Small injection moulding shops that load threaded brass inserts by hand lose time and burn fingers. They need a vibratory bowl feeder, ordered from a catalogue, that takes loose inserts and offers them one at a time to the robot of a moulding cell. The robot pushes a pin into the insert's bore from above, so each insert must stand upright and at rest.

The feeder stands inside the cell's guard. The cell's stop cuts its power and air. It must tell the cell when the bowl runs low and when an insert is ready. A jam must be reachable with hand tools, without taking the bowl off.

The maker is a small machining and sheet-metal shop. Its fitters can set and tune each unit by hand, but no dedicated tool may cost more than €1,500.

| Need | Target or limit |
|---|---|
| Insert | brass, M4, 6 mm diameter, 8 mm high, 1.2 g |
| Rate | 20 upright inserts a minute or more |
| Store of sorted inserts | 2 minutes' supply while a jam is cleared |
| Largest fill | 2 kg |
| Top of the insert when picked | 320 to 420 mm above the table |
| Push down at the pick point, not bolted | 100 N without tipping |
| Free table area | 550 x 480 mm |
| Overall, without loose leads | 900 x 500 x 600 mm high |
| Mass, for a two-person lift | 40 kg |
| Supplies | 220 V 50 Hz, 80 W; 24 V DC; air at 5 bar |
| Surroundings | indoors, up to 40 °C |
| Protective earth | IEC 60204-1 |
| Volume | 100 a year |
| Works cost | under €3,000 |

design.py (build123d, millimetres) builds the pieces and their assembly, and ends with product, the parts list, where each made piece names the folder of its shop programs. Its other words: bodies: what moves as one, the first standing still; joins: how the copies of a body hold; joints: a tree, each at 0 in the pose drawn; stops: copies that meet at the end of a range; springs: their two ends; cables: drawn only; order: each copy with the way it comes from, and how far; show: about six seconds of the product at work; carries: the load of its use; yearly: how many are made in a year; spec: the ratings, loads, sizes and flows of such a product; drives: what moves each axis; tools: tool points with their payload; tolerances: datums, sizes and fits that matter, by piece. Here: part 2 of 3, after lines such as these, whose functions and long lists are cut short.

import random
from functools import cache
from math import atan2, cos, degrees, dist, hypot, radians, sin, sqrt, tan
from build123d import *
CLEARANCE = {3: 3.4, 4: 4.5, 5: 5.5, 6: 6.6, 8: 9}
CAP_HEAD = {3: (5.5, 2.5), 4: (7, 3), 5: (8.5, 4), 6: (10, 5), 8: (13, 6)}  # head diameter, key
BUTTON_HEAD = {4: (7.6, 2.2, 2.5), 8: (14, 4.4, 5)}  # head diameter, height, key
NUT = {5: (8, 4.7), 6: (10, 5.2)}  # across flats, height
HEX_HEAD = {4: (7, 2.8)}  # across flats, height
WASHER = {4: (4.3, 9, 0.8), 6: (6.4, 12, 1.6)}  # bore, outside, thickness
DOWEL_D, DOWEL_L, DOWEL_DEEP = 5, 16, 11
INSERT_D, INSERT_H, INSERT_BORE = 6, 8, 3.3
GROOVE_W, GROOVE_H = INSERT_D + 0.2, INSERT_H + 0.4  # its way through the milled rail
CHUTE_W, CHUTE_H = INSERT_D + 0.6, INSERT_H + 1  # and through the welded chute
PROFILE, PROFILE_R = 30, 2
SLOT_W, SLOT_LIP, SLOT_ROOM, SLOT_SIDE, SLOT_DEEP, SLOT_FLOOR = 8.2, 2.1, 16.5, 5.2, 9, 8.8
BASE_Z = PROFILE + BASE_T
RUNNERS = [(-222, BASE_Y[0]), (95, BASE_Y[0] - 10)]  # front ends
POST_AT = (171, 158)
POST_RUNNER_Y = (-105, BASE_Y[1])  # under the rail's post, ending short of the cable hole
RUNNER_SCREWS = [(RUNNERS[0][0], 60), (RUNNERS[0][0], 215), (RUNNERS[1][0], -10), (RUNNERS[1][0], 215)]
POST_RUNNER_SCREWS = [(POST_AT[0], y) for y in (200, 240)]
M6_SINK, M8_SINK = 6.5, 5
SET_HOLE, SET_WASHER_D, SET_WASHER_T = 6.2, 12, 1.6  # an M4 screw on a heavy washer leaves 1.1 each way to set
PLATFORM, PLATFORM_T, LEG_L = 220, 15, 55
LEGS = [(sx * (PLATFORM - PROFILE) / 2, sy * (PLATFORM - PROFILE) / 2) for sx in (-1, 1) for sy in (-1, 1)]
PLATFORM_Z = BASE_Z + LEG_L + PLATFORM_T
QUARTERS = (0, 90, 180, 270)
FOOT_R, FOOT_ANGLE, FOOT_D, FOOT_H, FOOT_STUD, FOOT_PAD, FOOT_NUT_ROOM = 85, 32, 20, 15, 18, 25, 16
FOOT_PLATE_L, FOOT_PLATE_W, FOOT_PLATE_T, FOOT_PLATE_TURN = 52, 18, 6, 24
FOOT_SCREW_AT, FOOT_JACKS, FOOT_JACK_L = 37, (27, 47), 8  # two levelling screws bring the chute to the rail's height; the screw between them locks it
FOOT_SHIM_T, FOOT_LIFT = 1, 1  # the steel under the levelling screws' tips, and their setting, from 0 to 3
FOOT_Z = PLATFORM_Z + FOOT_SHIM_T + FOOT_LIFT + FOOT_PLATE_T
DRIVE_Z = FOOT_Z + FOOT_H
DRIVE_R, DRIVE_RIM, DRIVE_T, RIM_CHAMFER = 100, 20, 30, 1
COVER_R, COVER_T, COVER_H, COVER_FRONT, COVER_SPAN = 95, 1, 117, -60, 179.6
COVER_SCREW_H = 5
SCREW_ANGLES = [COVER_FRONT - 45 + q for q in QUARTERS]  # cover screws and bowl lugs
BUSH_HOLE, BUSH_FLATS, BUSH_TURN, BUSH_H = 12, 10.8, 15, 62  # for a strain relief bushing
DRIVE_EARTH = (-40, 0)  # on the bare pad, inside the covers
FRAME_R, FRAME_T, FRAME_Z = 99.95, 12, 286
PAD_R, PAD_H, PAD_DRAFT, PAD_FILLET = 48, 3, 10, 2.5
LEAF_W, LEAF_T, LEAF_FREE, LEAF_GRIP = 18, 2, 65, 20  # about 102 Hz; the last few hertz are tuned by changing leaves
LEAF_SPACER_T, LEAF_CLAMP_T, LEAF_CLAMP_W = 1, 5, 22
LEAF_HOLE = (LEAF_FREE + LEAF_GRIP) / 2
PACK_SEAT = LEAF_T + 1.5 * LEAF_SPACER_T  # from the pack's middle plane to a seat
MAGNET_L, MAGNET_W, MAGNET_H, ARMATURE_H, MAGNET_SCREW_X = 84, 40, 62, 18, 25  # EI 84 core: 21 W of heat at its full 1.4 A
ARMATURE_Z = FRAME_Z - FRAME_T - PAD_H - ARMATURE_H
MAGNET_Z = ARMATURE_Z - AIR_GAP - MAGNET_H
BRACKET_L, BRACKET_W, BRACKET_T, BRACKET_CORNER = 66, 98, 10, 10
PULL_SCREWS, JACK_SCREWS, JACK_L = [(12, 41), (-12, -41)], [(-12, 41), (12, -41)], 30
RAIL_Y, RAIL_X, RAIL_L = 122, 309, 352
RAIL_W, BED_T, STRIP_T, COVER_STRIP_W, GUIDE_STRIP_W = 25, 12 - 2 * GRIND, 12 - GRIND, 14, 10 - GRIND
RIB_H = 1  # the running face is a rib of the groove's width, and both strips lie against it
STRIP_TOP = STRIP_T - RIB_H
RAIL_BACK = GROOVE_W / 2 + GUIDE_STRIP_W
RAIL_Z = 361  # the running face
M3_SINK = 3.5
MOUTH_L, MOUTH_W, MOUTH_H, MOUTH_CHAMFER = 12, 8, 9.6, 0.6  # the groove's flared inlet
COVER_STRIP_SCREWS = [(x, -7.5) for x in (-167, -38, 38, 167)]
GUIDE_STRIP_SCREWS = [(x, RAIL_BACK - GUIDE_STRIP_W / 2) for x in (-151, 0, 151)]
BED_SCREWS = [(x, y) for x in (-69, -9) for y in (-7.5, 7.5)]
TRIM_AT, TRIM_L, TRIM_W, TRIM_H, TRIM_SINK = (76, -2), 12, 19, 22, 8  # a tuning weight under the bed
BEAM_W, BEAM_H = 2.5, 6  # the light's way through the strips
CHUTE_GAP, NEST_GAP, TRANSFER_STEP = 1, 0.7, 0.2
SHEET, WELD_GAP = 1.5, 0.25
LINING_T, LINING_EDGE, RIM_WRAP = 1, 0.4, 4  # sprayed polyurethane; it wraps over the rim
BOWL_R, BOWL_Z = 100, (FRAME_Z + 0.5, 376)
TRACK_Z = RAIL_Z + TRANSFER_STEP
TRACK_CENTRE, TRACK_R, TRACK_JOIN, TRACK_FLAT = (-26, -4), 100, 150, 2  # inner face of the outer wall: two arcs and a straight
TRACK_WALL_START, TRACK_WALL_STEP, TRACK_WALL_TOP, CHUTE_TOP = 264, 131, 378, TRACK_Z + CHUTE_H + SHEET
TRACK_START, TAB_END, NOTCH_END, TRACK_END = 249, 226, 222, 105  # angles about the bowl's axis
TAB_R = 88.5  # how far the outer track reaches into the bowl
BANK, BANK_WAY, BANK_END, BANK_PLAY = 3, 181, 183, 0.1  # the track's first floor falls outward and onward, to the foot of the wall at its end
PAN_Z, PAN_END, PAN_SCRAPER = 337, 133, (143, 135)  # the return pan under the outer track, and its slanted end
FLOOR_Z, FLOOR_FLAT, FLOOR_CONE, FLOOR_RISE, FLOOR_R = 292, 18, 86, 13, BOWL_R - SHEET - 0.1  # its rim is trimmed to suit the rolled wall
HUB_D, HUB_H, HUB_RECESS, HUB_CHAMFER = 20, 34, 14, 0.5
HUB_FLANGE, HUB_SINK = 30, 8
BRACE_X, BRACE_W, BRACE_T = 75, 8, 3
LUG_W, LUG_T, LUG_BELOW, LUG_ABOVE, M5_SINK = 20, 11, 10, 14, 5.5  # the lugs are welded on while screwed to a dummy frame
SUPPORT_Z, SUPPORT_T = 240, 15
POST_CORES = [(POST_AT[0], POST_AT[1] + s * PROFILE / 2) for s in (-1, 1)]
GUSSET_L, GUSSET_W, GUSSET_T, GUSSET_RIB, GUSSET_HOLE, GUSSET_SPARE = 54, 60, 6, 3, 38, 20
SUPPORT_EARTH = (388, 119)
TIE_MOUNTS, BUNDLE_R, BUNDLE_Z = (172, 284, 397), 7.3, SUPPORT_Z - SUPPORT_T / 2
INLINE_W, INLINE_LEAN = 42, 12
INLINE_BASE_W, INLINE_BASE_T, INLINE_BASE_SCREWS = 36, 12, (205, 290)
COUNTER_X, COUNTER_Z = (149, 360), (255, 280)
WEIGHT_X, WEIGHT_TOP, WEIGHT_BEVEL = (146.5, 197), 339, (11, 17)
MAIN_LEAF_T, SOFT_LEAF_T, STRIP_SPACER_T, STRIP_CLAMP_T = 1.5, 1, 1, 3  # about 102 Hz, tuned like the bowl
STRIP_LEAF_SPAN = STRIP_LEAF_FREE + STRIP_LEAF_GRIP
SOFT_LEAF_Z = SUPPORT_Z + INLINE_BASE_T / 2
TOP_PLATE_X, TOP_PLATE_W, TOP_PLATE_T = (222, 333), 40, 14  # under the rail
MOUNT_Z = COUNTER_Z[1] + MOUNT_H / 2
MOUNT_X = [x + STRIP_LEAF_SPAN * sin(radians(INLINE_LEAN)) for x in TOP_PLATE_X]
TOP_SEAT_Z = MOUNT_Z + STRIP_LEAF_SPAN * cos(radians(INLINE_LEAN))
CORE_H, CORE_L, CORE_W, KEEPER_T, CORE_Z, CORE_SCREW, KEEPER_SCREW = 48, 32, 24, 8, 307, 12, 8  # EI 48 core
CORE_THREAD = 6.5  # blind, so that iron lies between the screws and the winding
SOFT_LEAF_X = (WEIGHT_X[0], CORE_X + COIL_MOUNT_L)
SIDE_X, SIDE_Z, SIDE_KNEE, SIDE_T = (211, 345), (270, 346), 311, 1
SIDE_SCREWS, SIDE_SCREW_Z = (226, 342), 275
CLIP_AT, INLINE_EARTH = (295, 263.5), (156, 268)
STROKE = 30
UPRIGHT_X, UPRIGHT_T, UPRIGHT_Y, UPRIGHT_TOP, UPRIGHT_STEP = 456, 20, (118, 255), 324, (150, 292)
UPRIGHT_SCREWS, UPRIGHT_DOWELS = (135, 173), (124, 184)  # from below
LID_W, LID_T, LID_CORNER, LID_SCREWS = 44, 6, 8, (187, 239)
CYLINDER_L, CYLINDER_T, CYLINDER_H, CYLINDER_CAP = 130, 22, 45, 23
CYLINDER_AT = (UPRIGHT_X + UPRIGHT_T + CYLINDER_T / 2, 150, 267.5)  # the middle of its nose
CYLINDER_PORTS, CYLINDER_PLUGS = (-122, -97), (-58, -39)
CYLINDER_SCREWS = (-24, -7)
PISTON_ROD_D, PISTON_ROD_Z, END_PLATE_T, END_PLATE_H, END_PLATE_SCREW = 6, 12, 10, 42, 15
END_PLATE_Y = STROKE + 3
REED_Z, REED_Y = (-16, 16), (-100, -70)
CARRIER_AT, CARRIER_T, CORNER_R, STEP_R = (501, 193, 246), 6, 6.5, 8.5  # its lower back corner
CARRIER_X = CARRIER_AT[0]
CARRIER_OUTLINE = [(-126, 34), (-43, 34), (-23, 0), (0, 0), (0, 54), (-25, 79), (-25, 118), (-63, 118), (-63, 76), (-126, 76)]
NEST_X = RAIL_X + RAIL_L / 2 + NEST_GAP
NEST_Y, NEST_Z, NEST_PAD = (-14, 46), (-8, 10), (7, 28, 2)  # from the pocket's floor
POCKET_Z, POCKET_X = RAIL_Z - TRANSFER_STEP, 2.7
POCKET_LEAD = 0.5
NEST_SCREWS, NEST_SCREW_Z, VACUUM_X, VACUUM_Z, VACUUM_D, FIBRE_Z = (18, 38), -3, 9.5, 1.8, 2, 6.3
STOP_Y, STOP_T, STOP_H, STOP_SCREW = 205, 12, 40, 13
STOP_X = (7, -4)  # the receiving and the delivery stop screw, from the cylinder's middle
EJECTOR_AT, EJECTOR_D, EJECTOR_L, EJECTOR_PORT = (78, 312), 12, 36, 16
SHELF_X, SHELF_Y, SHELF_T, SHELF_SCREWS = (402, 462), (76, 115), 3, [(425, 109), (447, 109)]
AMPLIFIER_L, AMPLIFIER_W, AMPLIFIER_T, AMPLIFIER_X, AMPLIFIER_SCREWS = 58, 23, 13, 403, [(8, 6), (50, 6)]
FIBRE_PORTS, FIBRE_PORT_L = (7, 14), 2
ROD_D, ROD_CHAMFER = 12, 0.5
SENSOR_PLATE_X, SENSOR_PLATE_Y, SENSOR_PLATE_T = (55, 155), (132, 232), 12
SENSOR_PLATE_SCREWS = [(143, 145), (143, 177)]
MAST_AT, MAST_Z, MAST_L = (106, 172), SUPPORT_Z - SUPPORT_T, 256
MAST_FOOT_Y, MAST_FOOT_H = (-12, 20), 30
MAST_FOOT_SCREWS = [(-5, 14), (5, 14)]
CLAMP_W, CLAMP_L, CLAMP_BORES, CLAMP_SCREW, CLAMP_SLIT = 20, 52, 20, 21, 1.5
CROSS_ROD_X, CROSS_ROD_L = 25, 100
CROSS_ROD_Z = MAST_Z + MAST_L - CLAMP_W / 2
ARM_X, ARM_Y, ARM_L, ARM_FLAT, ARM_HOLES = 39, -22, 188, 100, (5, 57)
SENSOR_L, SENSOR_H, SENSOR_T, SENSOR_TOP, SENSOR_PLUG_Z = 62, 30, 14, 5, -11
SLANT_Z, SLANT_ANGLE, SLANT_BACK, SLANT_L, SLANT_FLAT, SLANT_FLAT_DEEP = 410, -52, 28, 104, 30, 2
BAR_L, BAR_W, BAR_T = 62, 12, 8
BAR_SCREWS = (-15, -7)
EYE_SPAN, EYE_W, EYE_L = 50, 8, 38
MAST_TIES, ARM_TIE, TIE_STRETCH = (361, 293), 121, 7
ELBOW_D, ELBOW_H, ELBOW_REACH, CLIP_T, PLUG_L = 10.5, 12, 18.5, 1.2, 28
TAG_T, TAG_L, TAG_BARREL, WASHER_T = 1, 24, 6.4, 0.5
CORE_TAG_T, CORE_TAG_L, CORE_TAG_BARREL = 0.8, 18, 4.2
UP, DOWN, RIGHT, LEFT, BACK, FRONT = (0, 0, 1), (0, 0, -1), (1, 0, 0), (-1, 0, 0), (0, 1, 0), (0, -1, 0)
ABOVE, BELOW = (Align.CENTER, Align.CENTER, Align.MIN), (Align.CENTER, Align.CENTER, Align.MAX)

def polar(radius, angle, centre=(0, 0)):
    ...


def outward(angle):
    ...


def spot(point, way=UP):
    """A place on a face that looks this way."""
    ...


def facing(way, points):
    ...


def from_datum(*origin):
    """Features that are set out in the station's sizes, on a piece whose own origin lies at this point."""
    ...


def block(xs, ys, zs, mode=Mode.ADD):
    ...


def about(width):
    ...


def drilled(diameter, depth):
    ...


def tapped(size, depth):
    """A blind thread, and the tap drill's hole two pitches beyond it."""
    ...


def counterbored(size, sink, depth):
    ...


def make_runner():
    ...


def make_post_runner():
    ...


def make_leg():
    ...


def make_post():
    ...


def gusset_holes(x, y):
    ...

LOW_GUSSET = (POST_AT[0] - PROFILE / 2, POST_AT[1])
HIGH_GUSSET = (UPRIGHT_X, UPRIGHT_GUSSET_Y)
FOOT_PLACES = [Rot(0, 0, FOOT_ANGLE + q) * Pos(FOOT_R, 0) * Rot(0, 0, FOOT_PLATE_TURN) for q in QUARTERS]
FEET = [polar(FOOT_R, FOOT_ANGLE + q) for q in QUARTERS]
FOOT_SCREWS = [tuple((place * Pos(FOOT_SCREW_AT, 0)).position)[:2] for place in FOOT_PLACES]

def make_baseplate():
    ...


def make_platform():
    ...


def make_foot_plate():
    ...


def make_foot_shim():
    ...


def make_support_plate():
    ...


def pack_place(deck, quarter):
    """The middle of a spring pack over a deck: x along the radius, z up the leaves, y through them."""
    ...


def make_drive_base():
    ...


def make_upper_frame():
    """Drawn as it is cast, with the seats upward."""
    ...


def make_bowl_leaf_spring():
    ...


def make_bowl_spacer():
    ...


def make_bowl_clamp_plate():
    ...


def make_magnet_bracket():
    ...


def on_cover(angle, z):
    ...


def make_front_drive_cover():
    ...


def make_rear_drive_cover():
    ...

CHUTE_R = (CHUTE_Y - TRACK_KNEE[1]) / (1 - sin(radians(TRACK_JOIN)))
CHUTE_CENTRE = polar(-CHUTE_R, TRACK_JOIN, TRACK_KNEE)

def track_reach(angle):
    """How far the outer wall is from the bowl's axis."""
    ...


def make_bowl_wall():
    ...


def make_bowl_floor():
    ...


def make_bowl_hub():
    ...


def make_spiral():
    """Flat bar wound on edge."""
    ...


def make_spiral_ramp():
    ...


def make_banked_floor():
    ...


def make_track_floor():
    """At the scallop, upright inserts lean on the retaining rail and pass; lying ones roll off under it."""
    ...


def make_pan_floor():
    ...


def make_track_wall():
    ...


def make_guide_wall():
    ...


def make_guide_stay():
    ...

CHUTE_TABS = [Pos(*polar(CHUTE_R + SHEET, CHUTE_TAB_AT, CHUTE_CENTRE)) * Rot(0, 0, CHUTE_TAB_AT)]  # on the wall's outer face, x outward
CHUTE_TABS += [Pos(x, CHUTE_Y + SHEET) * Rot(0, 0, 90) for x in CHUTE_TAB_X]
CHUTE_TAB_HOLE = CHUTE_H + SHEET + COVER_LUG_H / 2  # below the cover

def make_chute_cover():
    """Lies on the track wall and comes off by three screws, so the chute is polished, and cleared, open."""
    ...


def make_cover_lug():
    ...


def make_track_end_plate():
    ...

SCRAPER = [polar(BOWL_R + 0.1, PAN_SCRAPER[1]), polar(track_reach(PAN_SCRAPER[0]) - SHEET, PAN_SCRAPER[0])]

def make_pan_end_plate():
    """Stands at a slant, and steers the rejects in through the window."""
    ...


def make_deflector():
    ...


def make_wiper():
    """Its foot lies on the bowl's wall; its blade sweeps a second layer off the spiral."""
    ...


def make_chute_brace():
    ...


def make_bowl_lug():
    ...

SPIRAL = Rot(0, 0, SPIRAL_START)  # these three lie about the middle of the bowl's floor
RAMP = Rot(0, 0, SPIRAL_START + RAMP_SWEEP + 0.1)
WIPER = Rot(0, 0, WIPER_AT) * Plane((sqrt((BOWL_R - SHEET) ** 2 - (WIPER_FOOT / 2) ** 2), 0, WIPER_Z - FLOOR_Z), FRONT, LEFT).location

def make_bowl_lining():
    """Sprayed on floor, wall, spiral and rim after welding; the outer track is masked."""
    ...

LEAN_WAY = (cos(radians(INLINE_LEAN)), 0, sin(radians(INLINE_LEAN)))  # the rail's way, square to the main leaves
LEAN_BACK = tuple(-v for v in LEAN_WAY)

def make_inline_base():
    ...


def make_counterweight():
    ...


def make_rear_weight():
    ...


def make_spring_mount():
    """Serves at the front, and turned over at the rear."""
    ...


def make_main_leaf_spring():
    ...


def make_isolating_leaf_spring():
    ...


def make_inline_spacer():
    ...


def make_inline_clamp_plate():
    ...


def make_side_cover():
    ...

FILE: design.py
def make_rail_bed():
    with BuildPart() as bed:
        block(about(RAIL_L), (RAIL_BACK - RAIL_W, RAIL_BACK), (-BED_T, -RIB_H))
        block(about(RAIL_L), about(GROOVE_W), (-RIB_H, 0))
        chamfer(bed.faces().sort_by(Axis.Z)[-1].edges().sort_by(Axis.X)[0], MOUTH_CHAMFER)
        with facing(UP, [(*p, -RIB_H) for p in BED_SCREWS]):
            counterbored(3, M3_SINK, BED_T)
        with facing(UP, [(*p, -RIB_H) for p in COVER_STRIP_SCREWS + GUIDE_STRIP_SCREWS]):
            drilled(3, BED_T)
        with facing(DOWN, [(*TRIM_AT, -BED_T)]):
            tapped(4, 7.5)
    return bed.part


def make_trim_weight():
    with BuildPart() as weight:
        Box(TRIM_L, TRIM_W, TRIM_H, align=BELOW)
        with facing(DOWN, [(0, 0, -TRIM_H)]):
            counterbored(4, TRIM_SINK, TRIM_H)
    return weight.part


SLANT_START = polar(CLAMP_BORES, SLANT_ANGLE + 90, MAST_AT)
BEAM_REACH = (RAIL_Y - SLANT_START[1]) / sin(radians(SLANT_ANGLE))  # along the slant rod to the rail's middle
BEAM_X = polar(BEAM_REACH, SLANT_ANGLE, SLANT_START)[0] - RAIL_X


def rail_strip(ys, screws, mouth_heights):
    with BuildPart() as strip:
        block(about(RAIL_L), ys, (-RIB_H, STRIP_TOP))
        block(about(RAIL_L), about(GROOVE_W), (-RIB_H, GROOVE_H), Mode.SUBTRACT)
        for along, width, height in zip((0, MOUTH_L), (MOUTH_W, GROOVE_W), mouth_heights):
            with BuildSketch(Plane.YZ.offset(along - RAIL_L / 2)), Locations((0, -RIB_H)):
                Rectangle(width, RIB_H + height, align=(Align.CENTER, Align.MIN))
        loft(ruled=True, mode=Mode.SUBTRACT)
        with Locations(Pos(BEAM_X, 0, -RIB_H) * Rot(0, 0, SLANT_ANGLE)):
            Box(EYE_SPAN, BEAM_W, RIB_H + BEAM_H, align=ABOVE, mode=Mode.SUBTRACT)
        with facing(UP, [(*p, STRIP_TOP) for p in screws]):
            counterbored(3, M3_SINK, STRIP_T)
    return strip.part


def make_rail_cover_strip():
    return rail_strip((RAIL_BACK - RAIL_W, RAIL_BACK - RAIL_W + COVER_STRIP_W), COVER_STRIP_SCREWS, (MOUTH_H, GROOVE_H))


def make_rail_guide_strip():
    return rail_strip((GROOVE_W / 2, RAIL_BACK), GUIDE_STRIP_SCREWS, (STRIP_TOP, STRIP_TOP))


# ---------------------------------------------------------------- escapement

STOP_SCREWS = [(STOP_Y + STOP_T / 2, CYLINDER_AT[2] + s * STOP_SCREW) for s in (-1, 1)]
END_PLATE_SCREWS = [(CYLINDER_AT[1] + END_PLATE_Y + END_PLATE_T / 2, CYLINDER_AT[2] + s * END_PLATE_SCREW) for s in (-1, 1)]
CARRIER_NEST_SCREWS = [(RAIL_Y + y, POCKET_Z + NEST_SCREW_Z) for y in NEST_SCREWS]
EJECTOR_SCREW = (EJECTOR_AT[0], EJECTOR_AT[1] - EJECTOR_D / 2 - 8)
NEST_T = CARRIER_X - NEST_X


def make_upright():
    (front, back), (step_y, step_z) = UPRIGHT_Y, UPRIGHT_STEP
    with BuildPart() as plate:
        with BuildSketch(Plane.YZ) as side:
            with from_datum(front, SUPPORT_Z):
                Polygon((front, SUPPORT_Z), (back, SUPPORT_Z), (back, UPRIGHT_TOP), (step_y, UPRIGHT_TOP), (step_y, step_z), (front, step_z), align=None)
            fillet(side.vertices().sort_by_distance((step_y - front, step_z - SUPPORT_Z))[0], STEP_R)
        extrude(amount=UPRIGHT_T)
        with from_datum(0, front, SUPPORT_Z):
            with facing(DOWN, [(UPRIGHT_T / 2, y, SUPPORT_Z) for y in UPRIGHT_SCREWS]):
                tapped(6, 12)
            with facing(DOWN, [(UPRIGHT_T / 2, y, SUPPORT_Z) for y in UPRIGHT_DOWELS]):
                drilled(DOWEL_D, DOWEL_DEEP)
            with facing(UP, [(UPRIGHT_T / 2, y, UPRIGHT_TOP) for y in LID_SCREWS]):
                tapped(5, 12)
            with facing(LEFT, [(0, y, SUPPORT_Z + GUSSET_HOLE) for _, y in gusset_holes(*HIGH_GUSSET)]):
                tapped(6, 12)
            with facing(RIGHT, [(UPRIGHT_T, CYLINDER_AT[1] + y, CYLINDER_AT[2]) for y in CYLINDER_SCREWS] + [(UPRIGHT_T, *p) for p in STOP_SCREWS]):
                tapped(5, 11)
    return plate.part


def make_escapement_lid():
    with BuildPart() as lid, from_datum(0, UPRIGHT_STEP[0]):
        block((0, LID_W), (UPRIGHT_STEP[0], UPRIGHT_Y[1]), (0, LID_T))
        fillet(lid.edges().filter_by(Axis.Z).sort_by_distance((LID_W, UPRIGHT_Y[1], 0))[0], LID_CORNER)
        with facing(UP, [(UPRIGHT_T / 2, y, LID_T) for y in LID_SCREWS]):
            drilled(CLEARANCE[5], LID_T)
    return lid.part


def make_stop_block():
    with BuildPart() as stop:
        block((0, CYLINDER_T), (0, STOP_T), about(STOP_H))
        with facing(RIGHT, [(CYLINDER_T, STOP_T / 2, s * STOP_SCREW) for s in (-1, 1)]):
            drilled(CLEARANCE[5], CYLINDER_T)
        with facing(BACK, [(CYLINDER_T / 2 + STOP_X[0], STOP_T, 0)]):
            drilled(5, STOP_T)
    return stop.part


def make_carrier():
    with BuildPart() as plate:
        with BuildSketch(Plane.YZ) as side:
            Polygon(*CARRIER_OUTLINE, align=None)
            fillet([side.vertices().sort_by_distance(CARRIER_OUTLINE[k])[0] for k in (1, 5, 8)], CORNER_R)
        extrude(amount=CARRIER_T)
        with from_datum(0, *CARRIER_AT[1:]):
            with facing(RIGHT, [(CARRIER_T, *p) for p in END_PLATE_SCREWS]):
                drilled(CLEARANCE[4], CARRIER_T)
            with facing(RIGHT, [(CARRIER_T, *p) for p in CARRIER_NEST_SCREWS]):  # the nest is set to the rail's height
                drilled(SET_HOLE, CARRIER_T)
            with facing(RIGHT, [(CARRIER_T, *EJECTOR_SCREW)]):
                drilled(4, CARRIER_T)
    return plate.part


def make_nest():
    """The pocket takes one insert; the flank behind it holds back the next."""
    with BuildPart() as nest:
        block((0, NEST_T), NEST_Y, NEST_Z)
        block((0, NEST_T), NEST_PAD[:2], (NEST_Z[1], NEST_Z[1] + NEST_PAD[2]))
        with BuildSketch():
            SlotCenterToCenter(2 * POCKET_X, GROOVE_W)
            RegularPolygon(GROOVE_W / 2 + POCKET_LEAD, 4)  # the mouth's lead-in
        extrude(amount=NEST_Z[1], mode=Mode.SUBTRACT)
        with facing(RIGHT, [(NEST_T, y, NEST_SCREW_Z) for y in NEST_SCREWS]):
            tapped(4, 8)
        with facing(RIGHT, [(NEST_T, 0, FIBRE_Z)]):
            drilled(3, NEST_T - POCKET_X)
        with facing(DOWN, [(VACUUM_X, 0, NEST_Z[0])]):
            tapped(5, 6)
            drilled(VACUUM_D, VACUUM_Z + VACUUM_D / 2 - NEST_Z[0])
        with facing(LEFT, [(POCKET_X, 0, VACUUM_Z)]):
            drilled(VACUUM_D, VACUUM_X + VACUUM_D - POCKET_X)
    return nest.part


def make_amplifier_shelf():
    with BuildPart() as shelf:
        with BuildSketch(), from_datum(SHELF_X[0], SHELF_Y[0]):
            with Locations((sum(SHELF_X) / 2, sum(SHELF_Y) / 2)):
                RectangleRounded(SHELF_X[1] - SHELF_X[0], SHELF_Y[1] - SHELF_Y[0], 2)
            with Locations(*SHELF_SCREWS):
                Circle(CLEARANCE[4] / 2, mode=Mode.SUBTRACT)
            with Locations(*[(AMPLIFIER_X + x, SHELF_Y[0] + y) for x, y in AMPLIFIER_SCREWS]):
                Circle(CLEARANCE[3] / 2, mode=Mode.SUBTRACT)
        extrude(amount=SHELF_T)
    return shelf.part


# ---------------------------------------------------------------- sensor stand


def make_sensor_plate():
    with BuildPart() as plate, from_datum(*MAST_AT):
        block(SENSOR_PLATE_X, SENSOR_PLATE_Y, (-SENSOR_PLATE_T, 0))
        with facing(UP, [(*p, 0) for p in SENSOR_PLATE_SCREWS]):
            drilled(CLEARANCE[6], SENSOR_PLATE_T)
        with facing(UP, [(MAST_AT[0] + x, MAST_AT[1] + y, 0) for x, y in MAST_FOOT_SCREWS]):
            drilled(CLEARANCE[4], SENSOR_PLATE_T)
    return plate.part


def make_mast_foot():
    with BuildPart() as foot:
        block(about(CLAMP_W), MAST_FOOT_Y, (0, MAST_FOOT_H))
        with facing(UP, [(0, 0, MAST_FOOT_H)]):
            drilled(ROD_D, MAST_FOOT_H)
        with facing(DOWN, [(*p, 0) for p in MAST_FOOT_SCREWS]):
            tapped(4, 10)
        with facing(FRONT, [(0, MAST_FOOT_Y[0], MAST_FOOT_H / 2)]):
            drilled(4, -MAST_FOOT_Y[0])
    return foot.part


def make_cross_clamp():
    with BuildPart() as clamp:
        Box(CLAMP_L, CLAMP_W, CLAMP_W)
        for end in (Plane.XY.location, Plane((0, 0, 0), LEFT, BACK).location):
            with Locations(end * spot((-CLAMP_BORES / 2, 0, CLAMP_W / 2))):
                drilled(ROD_D, CLAMP_W)
            with Locations(end * Pos(-CLAMP_BORES / 2, 0, 0)):
                Box(CLAMP_L, CLAMP_SLIT, CLAMP_W, align=(Align.MAX, Align.CENTER, Align.CENTER), mode=Mode.SUBTRACT)
            with Locations(end * spot((-CLAMP_SCREW, CLAMP_W / 2, 0), BACK)):
                drilled(CLEARANCE[4], CLAMP_W / 2)
                drilled(4, CLAMP_W)
    return clamp.part


def rod(length, flat=0, flat_at=0, holes=()):
    """Bright bar along x; a flat at its first end looks up, with M3 holes in it."""
    with BuildPart() as bar:
        with BuildSketch(Plane.YZ):
            Circle(ROD_D / 2)
        extrude(amount=length)
        chamfer(bar.edges().filter_by(GeomType.CIRCLE), ROD_CHAMFER)
        if flat:
            block((0, flat), about(ROD_D + 2), (flat_at, ROD_D), Mode.SUBTRACT)
            with facing(UP, [(x, 0, flat_at) for x in holes]):
                drilled(3, ROD_D)
    return bar.part


SLANT_TIP = SLANT_L - SLANT_BACK


def make_mast():
    return rod(MAST_L)


def make_cross_rod():
    return rod(CROSS_ROD_L)


def make_sensor_arm():
    return rod(ARM_L, ARM_FLAT, 0, ARM_HOLES)


def make_slant_rod():
    return rod(SLANT_L, SLANT_FLAT, ROD_D / 2 - SLANT_FLAT_DEEP, [SLANT_TIP - BEAM_REACH - x for x in BAR_SCREWS])


def make_sensor_bar():
    with BuildPart() as bar:
        Box(BAR_L, BAR_W, BAR_T, align=BELOW)
        with facing(UP, [(s * EYE_SPAN / 2, 0, 0) for s in (-1, 1)]):
            counterbored(3, M3_SINK, BAR_T)
        with facing(UP, [(x, 0, 0) for x in BAR_SCREWS]):
            drilled(CLEARANCE[3], BAR_T)
    return bar.part


# ---------------------------------------------------------------- bought parts


def hexagon(across):
    with BuildSketch() as sketch:
        RegularPolygon(across / 2, 6, major_radius=False)
    return sketch.sketch


def shank(size, length):
    tip = min(0.12 * size, 0.6)
    return [(0, -length), (size / 2 - tip, -length), (size / 2, tip - length), (size / 2, 0)]


def socket_screw(outline, key, depth):
    with BuildPart() as screw:
        with BuildSketch(Plane.XZ):
            Polygon(*outline, align=None)
        revolve(axis=Axis.Z)
        extrude(Pos(0, 0, outline[-1][1]) * hexagon(key), -depth, mode=Mode.SUBTRACT)
    return screw.part


@cache
def make_cap_screw(size, length):
    head, key = CAP_HEAD[size]
    return socket_screw([*shank(size, length), (head / 2, 0), (head / 2, 0.9 * size), (head / 2 - 0.09 * size, size), (0, size)], key, 0.55 * size)


@cache
def make_button_screw(size, length):
    head, high, key = BUTTON_HEAD[size]
    return socket_screw([*shank(size, length), (head / 2, 0), (head / 2, 0.15 * high), (0.45 * head, 0.4 * high), (0.35 * head, 0.75 * high), (0.22 * head, high), (0, high)], key, 0.6 * high)


@cache
def make_set_screw(size, length):
    return socket_screw([*shank(size, length), (0, 0)], size / 2, 0.6 * size)


@cache
def make_hex_screw(size, length):
    across, high = HEX_HEAD[size]
    with BuildPart() as screw:
        with BuildSketch(Plane.XZ):
            Polygon(*shank(size, length), (0, 0), align=None)
        revolve(axis=Axis.Z)
        extrude(hexagon(across), high)
    return screw.part


def make_dowel():
    with BuildPart() as pin:
        Cylinder(DOWEL_D / 2, DOWEL_L, align=ABOVE)
        chamfer(pin.edges().filter_by(GeomType.CIRCLE), 0.5)
    return pin.part


@cache
def make_nut(size):
    across, high = NUT[size]
    with BuildPart() as nut:
        extrude(hexagon(across), high)
        with facing(UP, [(0, 0, high)]):
            drilled(size, high)
    return nut.part


def make_hammer_nut():
    with BuildPart() as nut:
        with BuildSketch(Plane.YZ):
            Polygon((-8, 0), (-8, -2.4), (-6.2, -4.2), (6.2, -4.2), (8, -2.4), (8, 0), (3.9, 0), (3.9, 1.6), (-3.9, 1.6), (-3.9, 0), align=None)
        extrude(amount=3.9, both=True)
        Cylinder(3, 12, mode=Mode.SUBTRACT)
    return nut.part


def make_gusset():
    with BuildPart() as gusset:
        with BuildSketch(Plane.XZ):
            Polygon((0, 0), (0, GUSSET_L), (-GUSSET_T, GUSSET_L), (-GUSSET_L, GUSSET_T), (-GUSSET_L, 0), align=None)
        extrude(amount=GUSSET_W / 2, both=True)
        block((-GUSSET_L, -GUSSET_T), about(GUSSET_W - 2 * GUSSET_RIB), (GUSSET_T, GUSSET_L), Mode.SUBTRACT)
        for reach in (GUSSET_HOLE, GUSSET_SPARE):
            with facing(UP, [(-reach, s * PROFILE / 2, GUSSET_T) for s in (-1, 1)]):
                drilled(CLEARANCE[6], GUSSET_T)
            with facing(LEFT, [(-GUSSET_T, s * PROFILE / 2, reach) for s in (-1, 1)]):
                drilled(CLEARANCE[6], GUSSET_T)
    return gusset.part


def make_rubber_foot():
    with BuildPart() as foot:
        Cylinder(FOOT_D / 2, FOOT_H, align=ABOVE)
        Cylinder(3, FOOT_H + FOOT_STUD, align=ABOVE)
        Cylinder(3, FOOT_STUD, align=BELOW)
    return foot.part


def make_bowl_magnet():
    """E core on a foot, poles upward, with the potted coil round its middle leg."""
    leg = MAGNET_L / 6
    with BuildPart() as magnet:
        Box(MAGNET_L, MAGNET_W, MAGNET_H, align=ABOVE)
        for s in (-1, 1):
            block(sorted((s * leg, s * 2 * leg)), about(MAGNET_W), (MAGNET_H - 3 * leg, MAGNET_H), Mode.SUBTRACT)
        with BuildSketch(Plane.XY.offset(MAGNET_H - 3 * leg)):
            RectangleRounded(4 * leg - 1, MAGNET_W + 2 * leg - 1, 8)
        extrude(amount=3 * leg - 2)
        with facing(DOWN, [(s * MAGNET_SCREW_X, 0, 0) for s in (-1, 1)]):
            drilled(6, 12)
    return magnet.part


def make_bowl_armature():
    with BuildPart() as armature:
        Box(MAGNET_L, MAGNET_W, ARMATURE_H, align=ABOVE)
        with facing(UP, [(s * MAGNET_SCREW_X, 0, ARMATURE_H) for s in (-1, 1)]):
            drilled(6, 14)
    return armature.part


def make_inline_magnet():
    leg = CORE_H / 6
    with BuildPart() as magnet:
        block((-CORE_L, 0), about(CORE_W), about(CORE_H))
        for s in (-1, 1):
            block((-CORE_L, -leg), about(CORE_W), sorted((s * leg, s * 2 * leg)), Mode.SUBTRACT)
        with BuildSketch(Plane.YZ.offset(-leg)):
            RectangleRounded(CORE_W + 2 * leg, 4 * leg - 1, 4)
        extrude(amount=1 + leg - CORE_L)
        with facing(RIGHT, [(0, 0, s * CORE_SCREW) for s in (-1, 1)]):
            drilled(4, CORE_THREAD)
    return magnet.part


def make_inline_armature():
    with BuildPart() as armature:
        block((0, KEEPER_T), about(CORE_W), about(CORE_H))
        with facing(LEFT, [(0, 0, s * KEEPER_SCREW) for s in (-1, 1)]):
            drilled(3, KEEPER_T)
    return armature.part


def make_cylinder_body():
    side, top = CYLINDER_T / 2, CYLINDER_H / 2
    with BuildPart() as body:
        block(about(CYLINDER_T), (-CYLINDER_L, 0), about(CYLINDER_H))
        seam = CYLINDER_CAP - CYLINDER_L
        block(about(CYLINDER_T), (seam, seam + 0.6), (top - 0.6, top), Mode.SUBTRACT)
        with facing(BACK, [(0, 0, s * PISTON_ROD_Z) for s in (-1, 1)]):
            drilled(PISTON_ROD_D + 0.04, 2 * STROKE + 20)
        with facing(RIGHT, [(side, y, 0) for y in CYLINDER_SCREWS]):
            counterbored(5, M5_SINK, CYLINDER_T)
        with facing(DOWN, [(0, y, -top) for y in CYLINDER_PORTS]):
            drilled(5, 6)
        with facing(UP, [(0, y, top) for y in CYLINDER_PLUGS]):
            drilled(12, 1)
        with facing(FRONT, [(0, -CYLINDER_L, s * PISTON_ROD_Z) for s in (-1, 1)]):
            drilled(12, 2)
        with facing(FRONT, [(side - 1.5, -CYLINDER_L, z) for z in REED_Z]):  # grooves for the reed switches
            drilled(4, CYLINDER_L)
    return body.part


def make_cylinder_rods():
    side = CARRIER_X - CYLINDER_AT[0]
    with BuildPart() as rods:
        block((1 - CYLINDER_T / 2, side), (END_PLATE_Y, END_PLATE_Y + END_PLATE_T), about(END_PLATE_H))
        with facing(FRONT, [(0, END_PLATE_Y, s * PISTON_ROD_Z) for s in (-1, 1)]):
            Cylinder(PISTON_ROD_D / 2, END_PLATE_Y + STROKE + 18, align=ABOVE)
        with facing(RIGHT, [(side, END_PLATE_Y + END_PLATE_T / 2, s * END_PLATE_SCREW) for s in (-1, 1)]):
            drilled(4, 8)
        with facing(BACK, [(STOP_X[1], END_PLATE_Y + END_PLATE_T, 0)]):
            drilled(5, END_PLATE_T)
    return rods.part


def make_reed_switch():
    with BuildPart() as switch:
        Cylinder(2, 22, align=ABOVE)
        block((1.5, 3), (-3, 3), (0, 22), Mode.SUBTRACT)
    return switch.part


def elbow(knob):
    """M5 stud downward, 4 mm tube from +x."""
    with BuildPart() as fitting:
        extrude(hexagon(8), 4)
        Cylinder(2.5, 4, align=BELOW)
        with Locations((0, 0, 4)):
            Cylinder(ELBOW_D / 2, ELBOW_H + 1.5, align=ABOVE)
            if knob:
                Cylinder(2.5, ELBOW_H + 1.5 + knob, align=ABOVE)
        with facing(RIGHT, [(0, 0, ELBOW_H)]):
            Cylinder(ELBOW_D / 2 - 0.1, ELBOW_REACH - 2.2, align=ABOVE)
            Cylinder(4, ELBOW_REACH, align=ABOVE)
        with facing(RIGHT, [(ELBOW_REACH, 0, ELBOW_H)]):
            drilled(4.2, 15)
            drilled(2, ELBOW_REACH + 1)
        with facing(DOWN, [(0, 0, -4)]):
            drilled(2.5, ELBOW_H + 6)
    return fitting.part


def make_flow_control():
    return elbow(5)


def make_vacuum_elbow():
    return elbow(0)


def make_ejector():
    with BuildPart() as ejector:
        with facing(BACK, [(0, -12, 0)]):
            Cylinder(EJECTOR_D / 2, EJECTOR_L, align=ABOVE)
        with Locations((0, EJECTOR_PORT, 0)):
            Cylinder(4, 10, align=ABOVE)
        with facing(FRONT, [(0, -12, 0)]):
            drilled(4.2, 12)
            drilled(1.5, EJECTOR_L)
        with facing(UP, [(0, EJECTOR_PORT, 10)]):
            drilled(4.2, 10)
    return ejector.part


def p_clip(bore):
    """The cable runs along y above x = 0; the screw is at +x."""
    reach = bore / 2 + 8
    with BuildPart() as clip:
        with BuildSketch(Plane.XZ):
            with Locations((0, bore / 2 + CLIP_T)):
                Circle(bore / 2 + CLIP_T)
            Rectangle(reach + 5, 2 * CLIP_T, align=Align.MIN)
            with Locations((0, bore / 2 + CLIP_T)):
                Circle(bore / 2, mode=Mode.SUBTRACT)
        extrude(amount=5, both=True)
        with facing(UP, [(reach, 0, 2 * CLIP_T)]):
            drilled(4.4, 2 * CLIP_T)
    return clip.part


def make_lead_clip():
    return p_clip(5)


def make_ejector_clip():
    return p_clip(EJECTOR_D)


def make_fibre_head():
    with BuildPart() as head:
        Cylinder(1.5, NEST_T - POCKET_X - GROOVE_W / 2 - 0.7, align=BELOW)
        extrude(hexagon(5.5), 2)
        Cylinder(1.8, 4, align=ABOVE)
    return head.part


def plug_socket(point, way):
    with facing(way, [point]):
        Cylinder(4, 7, align=ABOVE)  # M8 x 1 sensor plug, IEC 61076-2-104


def make_amplifier():
    with BuildPart() as box:
        Box(AMPLIFIER_L, AMPLIFIER_W, AMPLIFIER_T, align=Align.MIN)
        fillet(box.edges().filter_by(Axis.Z), 2)
        plug_socket((0, AMPLIFIER_W / 2, AMPLIFIER_T / 2), LEFT)
        with facing(RIGHT, [(AMPLIFIER_L, y, AMPLIFIER_T / 2) for y in FIBRE_PORTS]):
            Cylinder(2.5, FIBRE_PORT_L, align=ABOVE)
        with facing(DOWN, [(*p, 0) for p in AMPLIFIER_SCREWS]):
            drilled(3, 7)
    return box.part


def make_level_sensor():
    with BuildPart() as box:
        block((0, SENSOR_T), (0, SENSOR_L), (SENSOR_TOP - SENSOR_H, SENSOR_TOP))
        fillet(box.edges().filter_by(Axis.X), 2)
        plug_socket((SENSOR_T / 2, SENSOR_L, SENSOR_PLUG_Z), BACK)
        with facing(UP, [(SENSOR_T / 2, y, SENSOR_TOP) for y in (14, 36, 52)]):  # keys and lamp
            Cylinder(2.5, 1, align=ABOVE)
        with facing(DOWN, [(SENSOR_T / 2, y, SENSOR_TOP - SENSOR_H) for y in (12, 24)]):  # lenses
            drilled(9, 1)
        with facing(RIGHT, [(SENSOR_T, y, 0) for y in ARM_HOLES]):
            drilled(CLEARANCE[3], SENSOR_T)
    return box.part


def make_sensor_plug():
    with BuildPart() as plug:
        with BuildSketch(Plane.XZ):
            Polygon((4, 0), (5.5, 0), (5.5, 8), (6, 8), (6, 20), (3.5, PLUG_L), (0, PLUG_L), (0, 8), (4, 8), align=None)
        revolve(axis=Axis.Z)
    return plug.part


def make_beam_head():
    with BuildPart() as head:
        Box(EYE_W, EYE_W, EYE_L, align=BELOW)
        chamfer(head.edges().filter_by(Axis.Z), 1)
        with facing(UP, [(0, 0, 0)]):
            drilled(3, 8)
        with facing(LEFT, [(-EYE_W / 2, 0, 4 - EYE_L)]):  # lens
            drilled(3, 0.5)
    return head.part


def make_cord_bush():
    """Two halves that grip the 6 mm lead and snap into the cover."""
    neck = BUSH_HOLE / 2 - 0.1
    with BuildPart() as bush:
        with BuildSketch(Plane.XZ):
            Polygon((3, -9.6), (neck - 0.8, -9.6), (neck + 0.6, -2.5), (neck, -2.5), (neck, 0), (7.5, 0), (7.5, 5.6), (6.7, 6.4), (3, 6.4), align=None)
        revolve(axis=Axis.Z)
        for side in (-1, 1):
            block((-8, 8), sorted((side * (BUSH_FLATS / 2 - 0.1), side * 8)), (-10, 0), Mode.SUBTRACT)
            block((-8, 8), sorted((side * 6.6, side * 8)), (0, 7), Mode.SUBTRACT)
        block((-8, 8), about(0.3), (-10, 0), Mode.SUBTRACT)
    return bush.part


def ring_terminal(ring, thickness, length, barrel):
    with BuildPart() as tag:
        with BuildSketch():
            Circle(ring / 2)
            Rectangle(ring + 1, barrel - 1, align=(Align.MIN, Align.CENTER))
            Circle(2.15, mode=Mode.SUBTRACT)
        extrude(amount=thickness)
        with facing(RIGHT, [(ring, 0, barrel / 2 + 0.1)]):
            Cylinder(barrel / 2, length - ring, align=ABOVE)
    return tag.part


def make_earth_tag():
    return ring_terminal(9.5, TAG_T, TAG_L, TAG_BARREL)


def make_earth_core_tag():
    return ring_terminal(8, CORE_TAG_T, CORE_TAG_L, CORE_TAG_BARREL)


@cache
def make_washer(bore, outside, thickness):
    with BuildPart() as washer:
        Cylinder(outside / 2, thickness, align=ABOVE)
        Cylinder(bore / 2, thickness, align=ABOVE, mode=Mode.SUBTRACT)
    return washer.part


def make_lock_washer():
    return make_washer(4.3, 8, WASHER_T)


def make_setting_washer():
    return make_washer(4.3, SET_WASHER_D, SET_WASHER_T)


def make_tie_mount():
    with BuildPart() as mount:
        block(about(13), (-1.5, 0), about(13))
        block(about(7), (-3.8, -1.5), about(3))
        block(about(3), (-2.7, -1.5), about(3), Mode.SUBTRACT)
    return mount.part


def cable_tie(radius, stretch=0):
    """Drawn shut round a bundle; stretched along x if the leads lie beside a rod."""
    with BuildPart() as tie:
        with BuildSketch(), Locations((stretch / 2, 0)):
            for r, mode in ((radius + 1, Mode.ADD), (radius, Mode.SUBTRACT)):
                if stretch:
                    SlotCenterToCenter(stretch, 2 * r, mode=mode)
                else:
                    Circle(r, mode=mode)
        extrude(amount=1.25, both=True)
        block((stretch + radius + 0.2, stretch + radius + 3.6), about(5), about(4.7))
    return tie.part

def make_bundle_tie():
    return cable_tie(BUNDLE_R)


def make_rod_tie():
    return cable_tie(ROD_D / 2, TIE_STRETCH)


def make_mains_plug():
    with BuildPart() as plug:
        block((0, 20), about(14), (0, 8))
        block((20, 26), about(12), (1, 7))
        block((8, 22), about(4), (8, 9.5))  # latch and key
    return plug.part


def make_brass_insert():
    r, h = INSERT_D / 2, INSERT_H / 2
    with BuildPart() as insert:
        with BuildSketch(Plane.XZ):
            Polygon((INSERT_BORE / 2, -h), (r, -h), (r, -1), (r - 0.6, 0), (r, 1), (r, h), (INSERT_BORE / 2, h), align=None)
        revolve(axis=Axis.Z)
    return insert.part


# ---------------------------------------------------------------- places

ACROSS = Rot(90, 0, 0)  # stands a flat piece up: its y becomes z and its face looks to -y
PACKS = [Pos(0, 0, DRIVE_Z) * pack_place(DRIVE_T, q) for q in QUARTERS]
PACK_ENDS = [pack * Rot(turn, 0, 0) * Pos(0, PACK_SEAT, -LEAF_HOLE) * ACROSS for turn in (0, 180) for pack in PACKS]  # on the seats: lower four, upper four
PACK_T = 2 * (LEAF_SPACER_T + LEAF_T)
PACK_LEAVES = [pack * Pos(0, PACK_SEAT - LEAF_SPACER_T - k * (LEAF_SPACER_T + LEAF_T), 0) * ACROSS for k in (0, 1) for pack in PACKS]


def leaf_seat(x, z, way):
    return Plane(origin=(x, RAIL_Y, z), x_dir=(0, 1 if way[0] > 0 else -1, 0), z_dir=way).location


MAIN_SEATS = [leaf_seat(x, z, way) for xs, z in ((MOUNT_X, MOUNT_Z), (TOP_PLATE_X, TOP_SEAT_Z)) for x, way in zip(xs, (LEAN_BACK, LEAN_WAY))]
SOFT_SEATS = [leaf_seat(x, z, way) for z in (SOFT_LEAF_Z, SOFT_LEAF_Z + STRIP_LEAF_SPAN) for x, way in zip(SOFT_LEAF_X, (LEFT, RIGHT))]
INLINE_SEATS = [(seat, MAIN_LEAF_T) for seat in MAIN_SEATS] + [(seat, SOFT_LEAF_T) for seat in SOFT_SEATS]
ON_SEAT = Pos(0, STRIP_LEAF_SPAN / 2, STRIP_SPACER_T)

CROSS_ROD_Y = MAST_AT[1] - CLAMP_BORES
ARM_Z = CROSS_ROD_Z + CLAMP_BORES
ON_BORE = Pos(CLAMP_BORES / 2, 0, 0)
CLAMPS = [Pos(*MAST_AT, CROSS_ROD_Z) * Rot(0, 0, -90) * ON_BORE, Plane((ARM_X, CROSS_ROD_Y, CROSS_ROD_Z), UP, RIGHT).location * ON_BORE, Pos(*MAST_AT, SLANT_Z) * Rot(0, 0, SLANT_ANGLE + 90) * ON_BORE]
CLAMP_SCREWS = [clamp * place for clamp in CLAMPS for place in (spot((-CLAMP_SCREW, CLAMP_W / 2, 0), BACK), spot((CLAMP_SCREW, 0, CLAMP_W / 2)))]
SLANT = Pos(*SLANT_START, SLANT_Z) * Rot(0, 0, SLANT_ANGLE)
BAR = SLANT * Pos(BEAM_REACH, 0, SLANT_FLAT_DEEP - ROD_D / 2)
EYES = [BAR * Rot(0, 0, turn) * Pos(EYE_SPAN / 2, 0, -BAR_T) for turn in (0, 180)]
LEVEL_PLUG = (ARM_X + SENSOR_T / 2, ARM_Y + SENSOR_L, ARM_Z + SENSOR_PLUG_Z)
AMPLIFIER_AT = (AMPLIFIER_X, SHELF_Y[0], SUPPORT_Z + SHELF_T)
AMPLIFIER_PLUG = (AMPLIFIER_X, SHELF_Y[0] + AMPLIFIER_W / 2, AMPLIFIER_AT[2] + AMPLIFIER_T / 2)
TRIM = Pos(RAIL_X, RAIL_Y, RAIL_Z - BED_T) * Pos(*TRIM_AT)
CYLINDER = Pos(*CYLINDER_AT)
NEST = Pos(NEST_X, RAIL_Y, POCKET_Z)
FLOW_CONTROLS = [CYLINDER * Pos(0, y, -CYLINDER_H / 2) * Rot(0, 180, 0) for y in CYLINDER_PORTS]
VACUUM_ELBOW = NEST * Pos(VACUUM_X, 0, NEST_Z[0]) * Rot(0, 0, -55) * Rot(180, 0, 0)
EJECTOR = Pos(CARRIER_X + CARRIER_T + CLIP_T + EJECTOR_D / 2, *EJECTOR_AT)
REEDS = [CYLINDER * Plane((CYLINDER_T / 2 - 1.5, y, z), RIGHT, BACK).location for y, z in zip(REED_Y, REED_Z)]
BUSH_ANGLE = COVER_FRONT + 180 + BUSH_TURN
BUSH = on_cover(BUSH_ANGLE, DRIVE_Z + DRIVE_RIM + BUSH_H).location
INLINE_FRONT = RAIL_Y - INLINE_W / 2
EARTH_POINTS = [  # masked to bare metal; the toothed washer lies on it, under the tag
    Pos(*DRIVE_EARTH, DRIVE_Z + DRIVE_T + PAD_H) * Rot(0, 0, 90),
    Plane((INLINE_EARTH[0], INLINE_FRONT, INLINE_EARTH[1]), (4, 0, -1), FRONT).location,
    Pos(*SUPPORT_EARTH, SUPPORT_Z) * Rot(0, 0, 180),
]
EARTH_TAGS = [p * Pos(0, 0, WASHER_T) for p in EARTH_POINTS]
MAINS_PLUGS = [Pos(-258, 56, BASE_Z) * Rot(0, 0, 142), Pos(-22, -178, 0) * Rot(0, 0, 180)]
ROD_TIES = [Pos(*MAST_AT, z) for z in MAST_TIES] + [Plane((ARM_X, ARM_TIE, ARM_Z), LEFT, BACK).location]
BANK_FOOT = Vector(polar(track_reach(BANK_END), BANK_END))
BANKED = Pos(BANK_FOOT) * Pos(0, 0, TRACK_Z + TRANSFER_STEP / 2) * Rot(0, 0, BANK_WAY) * Rot(0, BANK, 0) * Rot(0, 0, -BANK_WAY) * Pos(-BANK_FOOT)
DEFLECTOR = [polar(TAB_R, TRACK_START - 2), polar(BOWL_R + 1, NOTCH_END + 2)]
COVER_LUGS = [Pos(0, 0, TRACK_Z + CHUTE_H - CHUTE_TAB_HOLE) * tab * Pos(SHEET, 0) for tab in CHUTE_TABS]
LUG_Z = FRAME_Z - FRAME_T / 2


HEAP_RINGS = [(24, 150, -70), (33, 150, -100), (42, 152, -112), (51, 152, -115), (60, 140, -115), (69, 135, -110), (78, 128, -105)]  # radius, from, to
STRAYS = [(78, 162, 140), (56, -138, -150), (65, -140, -145), (74, -148, -152)]


def heap():
    """The fill: inserts that lie or stand in rings on the coned floor."""
    dice, places = random.Random(1), []
    slope = degrees(atan2(FLOOR_RISE, FLOOR_CONE - FLOOR_FLAT))
    for radius, first, last in HEAP_RINGS + STRAYS:
        z, angle = FLOOR_Z + LINING_T + FLOOR_RISE * (FLOOR_CONE - radius) / (FLOOR_CONE - FLOOR_FLAT), first
        while angle > last:
            stands, turn = dice.random() < 0.2, dice.choice((0, 0, 90)) + dice.uniform(-9, 9)
            width = INSERT_D if stands else INSERT_D * abs(cos(radians(turn))) + INSERT_H * abs(sin(radians(turn)))
            half = degrees(atan2(width / 2 + 0.3, radius - INSERT_H / 2))
            pose = Pos(0, 0, INSERT_H / 2) if stands else Pos(0, 0, INSERT_D / 2) * Rot(0, 0, turn) * Rot(0, 90, 0)
            places.append(Rot(0, 0, angle - half) * Pos(radius, 0, z) * Rot(0, slope, 0) * pose)
            angle -= 2 * half
    return places


HEAP = heap()
FILE = [Pos(*polar(TRACK_R - INSERT_D / 2 - 0.05, 175 - 4 * k, TRACK_CENTRE), TRACK_Z + INSERT_H / 2) for k in range(7)]
FILE += [Pos(*polar(CHUTE_R - INSERT_D / 2 - 0.05, a, CHUTE_CENTRE), TRACK_Z + INSERT_H / 2) for a in (141, 138.5)]
PICKED = NEST * Pos(POCKET_X + 0.1, 0, INSERT_H / 2)
QUEUE = [Pos(NEST_X - INSERT_D / 2 - 0.4 - (INSERT_D + 0.05) * k, RAIL_Y, RAIL_Z + INSERT_H / 2) for k in range(8)]

if __name__ == "__main__":
    cap, button, bolt = make_cap_screw, make_button_screw, make_hex_screw
    runner, leg, gusset, hammer_nut = make_runner(), make_leg(), make_gusset(), make_hammer_nut()
    foot_plate, foot_shim, rubber_foot, setting_washer = make_foot_plate(), make_foot_shim(), make_rubber_foot(), make_setting_washer()
    bowl_leaf, bowl_spacer, bowl_clamp = make_bowl_leaf_spring(), make_bowl_spacer(), make_bowl_clamp_plate()
    lug, cover_lug, insert, dowel = make_bowl_lug(), make_cover_lug(), make_brass_insert(), make_dowel()
    main_leaf, soft_leaf, spacer, clamp_plate = make_main_leaf_spring(), make_isolating_leaf_spring(), make_inline_spacer(), make_inline_clamp_plate()
    spring_mount, side_cover, cross_clamp, beam_head = make_spring_mount(), make_side_cover(), make_cross_clamp(), make_beam_head()
    flow_control, reed_switch, sensor_plug, mains_plug = make_flow_control(), make_reed_switch(), make_sensor_plug(), make_mains_plug()
    earth_tag, lock_washer, tie_mount = make_earth_tag(), make_lock_washer(), make_tie_mount()
    bundle_tie, rod_tie = make_bundle_tie(), make_rod_tie()
    support_low, bracket_z = SUPPORT_Z - SUPPORT_T, MAGNET_Z - BRACKET_T
    gussets = ((LOW_GUSSET, BASE_Z), (HIGH_GUSSET, SUPPORT_Z))
    stop_x, end_plate_back = UPRIGHT_X + UPRIGHT_T, CYLINDER_AT[1] + END_PLATE_Y + END_PLATE_T
    assembly = Compound(children=[
        Pos(0, 0, PROFILE) * make_baseplate(),  # Baseplate-1
        *[Pos(*p, PROFILE / 2) * Rot(-90, 0, 0) * runner for p in RUNNERS],  # Runner
        Pos(POST_AT[0], POST_RUNNER_Y[0], PROFILE / 2) * Rot(-90, 0, 0) * make_post_runner(),  # Post runner-1
        *[Pos(*p, PROFILE - SLOT_LIP) * Rot(0, 0, 90) * hammer_nut for p in RUNNER_SCREWS],  # Hammer nut
        *[Pos(LOW_GUSSET[0] + SLOT_LIP, y, BASE_Z + GUSSET_HOLE) * Rot(0, -90, 0) * hammer_nut for _, y in POST_CORES],  # Hammer nut
        *[Pos(*p, PROFILE - SLOT_LIP) * Rot(0, 0, 90) * hammer_nut for p in POST_RUNNER_SCREWS],  # Hammer nut
        *[Pos(*p, BASE_Z - M6_SINK) * cap(6, 12) for p in RUNNER_SCREWS],  # Slot screw
        *[spot((LOW_GUSSET[0] - GUSSET_T, y, BASE_Z + GUSSET_HOLE), LEFT) * cap(6, 12) for _, y in POST_CORES],  # Slot screw
        *[Pos(*p, BASE_Z - M6_SINK) * cap(6, 12) for p in POST_RUNNER_SCREWS],  # Slot screw
        *[Pos(*p, BASE_Z) * leg for p in LEGS],  # Leg
        Pos(*POST_AT, BASE_Z) * make_post(),  # Post-1
        *[spot((*p, PROFILE + M8_SINK), DOWN) * button(8, 25) for p in LEGS + POST_CORES],  # Core screw
        *[Pos(*p, PLATFORM_Z - M8_SINK) * button(8, 25) for p in LEGS],  # Core screw
        *[Pos(*p, SUPPORT_Z - M8_SINK) * button(8, 25) for p in POST_CORES],  # Core screw
        *[Pos(*p, z) * gusset for p, z in gussets],  # Gusset
        *[Pos(*q, z + GUSSET_T) * cap(6, 16) for p, z in gussets for q in gusset_holes(*p)],  # Gusset screw
        *[spot((UPRIGHT_X - GUSSET_T, y, SUPPORT_Z + GUSSET_HOLE), LEFT) * cap(6, 16) for _, y in gusset_holes(*HIGH_GUSSET)],  # Gusset screw
        Pos(0, 0, PLATFORM_Z - PLATFORM_T) * make_platform(),  # Platform-1
        Pos(*POST_AT, support_low) * make_support_plate(),  # Support plate-1
        *[Pos(0, 0, PLATFORM_Z) * p * foot_shim for p in FOOT_PLACES],  # Foot shim
        *[Pos(0, 0, FOOT_Z - FOOT_PLATE_T) * p * foot_plate for p in FOOT_PLACES],  # Foot plate
        *[Pos(*p, FOOT_Z) * setting_washer for p in FOOT_SCREWS],  # Setting washer
        *[Pos(*p, FOOT_Z + SET_WASHER_T) * cap(4, 20) for p in FOOT_SCREWS],  # Foot screw
        *[p * Pos(x, 0, PLATFORM_Z + FOOT_SHIM_T + FOOT_JACK_L) * make_set_screw(5, FOOT_JACK_L) for p in FOOT_PLACES for x in FOOT_JACKS],  # Levelling screw
        *[Pos(*p, FOOT_Z) * rubber_foot for p in FEET],  # Rubber foot
        *[spot((*p, FOOT_Z - FOOT_PLATE_T), DOWN) * make_nut(6) for p in FEET],  # Foot nut
        Pos(0, 0, DRIVE_Z) * make_drive_base(),  # Drive base-1
        Pos(0, 0, bracket_z) * make_magnet_bracket(),  # Magnet bracket-1
        Pos(0, 0, MAGNET_Z) * make_bowl_magnet(),  # Bowl magnet-1
        Pos(0, 0, ARMATURE_Z) * make_bowl_armature(),  # Bowl armature-1
        *[spot((s * MAGNET_SCREW_X, 0, bracket_z), DOWN) * cap(6, 20) for s in (-1, 1)],  # Magnet screw
        *[Pos(s * MAGNET_SCREW_X, 0, FRAME_Z - M6_SINK) * cap(6, 20) for s in (-1, 1)],  # Magnet screw
        *[Pos(*p, MAGNET_Z) * cap(6, 35) for p in PULL_SCREWS],  # Pull screw
        *[Pos(*p, DRIVE_Z + DRIVE_T + PAD_H + JACK_L) * make_set_screw(6, JACK_L) for p in JACK_SCREWS],  # Jack screw
        *[Pos(*p, MAGNET_Z) * make_nut(6) for p in JACK_SCREWS],  # Jack nut
        Pos(0, 0, FRAME_Z) * Rot(180, 0, 0) * make_upper_frame(),  # Upper frame-1
        *[p * bowl_leaf for p in PACK_LEAVES],  # Bowl leaf spring
        *[p * Pos(0, 0, k * (LEAF_SPACER_T + LEAF_T)) * bowl_spacer for k in (0, 1) for p in PACK_ENDS],  # Bowl spacer
        *[p * Pos(0, 0, PACK_T) * bowl_clamp for p in PACK_ENDS],  # Bowl clamp plate
        *[p * Pos(0, 0, PACK_T + LEAF_CLAMP_T) * cap(8, 25) for p in PACK_ENDS],  # Spring bolt
        Pos(0, 0, DRIVE_Z + DRIVE_RIM) * Rot(0, 0, COVER_FRONT) * make_front_drive_cover(),  # Front drive cover-1
        Pos(0, 0, DRIVE_Z + DRIVE_RIM) * Rot(0, 0, COVER_FRONT + 180) * make_rear_drive_cover(),  # Rear drive cover-1
        *[spot((*polar(COVER_R, a), DRIVE_Z + DRIVE_RIM + COVER_SCREW_H), outward(a)) * button(4, 8) for a in SCREW_ANGLES],  # Cover screw
        *[spot((x, RAIL_Y + s * (INLINE_W / 2 + SIDE_T), SIDE_SCREW_Z), (0, s, 0)) * button(4, 8) for s in (-1, 1) for x in SIDE_SCREWS],  # Cover screw
        BUSH * make_cord_bush(),  # Cord bush-1
        Pos(0, 0, BOWL_Z[0]) * make_bowl_wall(),  # Bowl wall-1
        Pos(0, 0, FLOOR_Z) * make_bowl_floor(),  # Bowl floor-1
        Pos(0, 0, FRAME_Z) * make_bowl_hub(),  # Bowl hub-1
        Pos(0, 0, FLOOR_Z) * SPIRAL * make_spiral(),  # Spiral-1
        Pos(0, 0, FLOOR_Z) * RAMP * make_spiral_ramp(),  # Spiral ramp-1
        Pos(0, 0, FLOOR_Z) * make_bowl_lining(),  # Bowl lining-1
        BANKED * Pos(0, 0, -SHEET) * make_banked_floor(),  # Banked floor-1
        Pos(0, 0, TRACK_Z - SHEET) * make_track_floor(),  # Track floor-1
        Pos(0, 0, PAN_Z - SHEET) * make_pan_floor(),  # Pan floor-1
        Pos(0, 0, TRACK_Z) * make_track_wall(),  # Track wall-1
        Pos(0, 0, TRACK_Z) * make_guide_wall(),  # Guide wall-1
        Pos(0, 0, CHUTE_TOP - SHEET) * make_guide_stay(),  # Guide stay-1
        Pos(0, 0, TRACK_Z + CHUTE_H) * make_chute_cover(),  # Chute cover-1
        *[p * cover_lug for p in COVER_LUGS],  # Cover lug
        *[p * spot((SHEET, 0, 0), RIGHT) * cap(3, 8) for p in COVER_LUGS],  # Chute screw
        Rot(0, 0, TRACK_START) * Pos(BOWL_R, SHEET, PAN_Z - SHEET) * ACROSS * make_track_end_plate(),  # Track end plate-1
        Plane((*SCRAPER[0], PAN_Z), Vector(SCRAPER[1]) - Vector(SCRAPER[0]), UP).location * ACROSS * make_pan_end_plate(),  # Pan end plate-1
        Pos(0, 0, TRACK_Z - SHEET - BRACE_T) * make_chute_brace(),  # Chute brace-1
        Pos(0, 0, FLOOR_Z) * WIPER * make_wiper(),  # Wiper-1
        BANKED * Plane(DEFLECTOR[0], Vector(DEFLECTOR[1]) - Vector(DEFLECTOR[0]), UP).location * ACROSS * make_deflector(),  # Deflector-1
        *[Rot(0, 0, a) * Pos(BOWL_R, 0, LUG_Z) * lug for a in SCREW_ANGLES],  # Bowl lug
        *[spot((*polar(BOWL_R + LUG_T - M5_SINK, a), LUG_Z), outward(a)) * cap(5, 16) for a in SCREW_ANGLES],  # Lug screw
        Pos(0, 0, FRAME_Z + HUB_H - HUB_SINK) * cap(8, 40),  # Centre screw-1
        Pos(SOFT_LEAF_X[0], RAIL_Y, SUPPORT_Z) * make_inline_base(),  # Inline base-1
        *[spot((x, RAIL_Y, support_low), DOWN) * make_washer(*WASHER[6]) for x in INLINE_BASE_SCREWS],  # Support washer
        *[spot((x, RAIL_Y, support_low - WASHER[6][2]), DOWN) * cap(6, 25) for x in INLINE_BASE_SCREWS],  # Support screw
        *[spot((UPRIGHT_X + UPRIGHT_T / 2, y, support_low), DOWN) * cap(6, 25) for y in UPRIGHT_SCREWS],  # Support screw
        *[spot((*p, MAST_Z - SENSOR_PLATE_T), DOWN) * cap(6, 25) for p in SENSOR_PLATE_SCREWS],  # Support screw
        Pos(COUNTER_X[0], RAIL_Y, COUNTER_Z[0]) * make_counterweight(),  # Counterweight-1
        Pos(WEIGHT_X[0], RAIL_Y, COUNTER_Z[1]) * make_rear_weight(),  # Rear weight-1
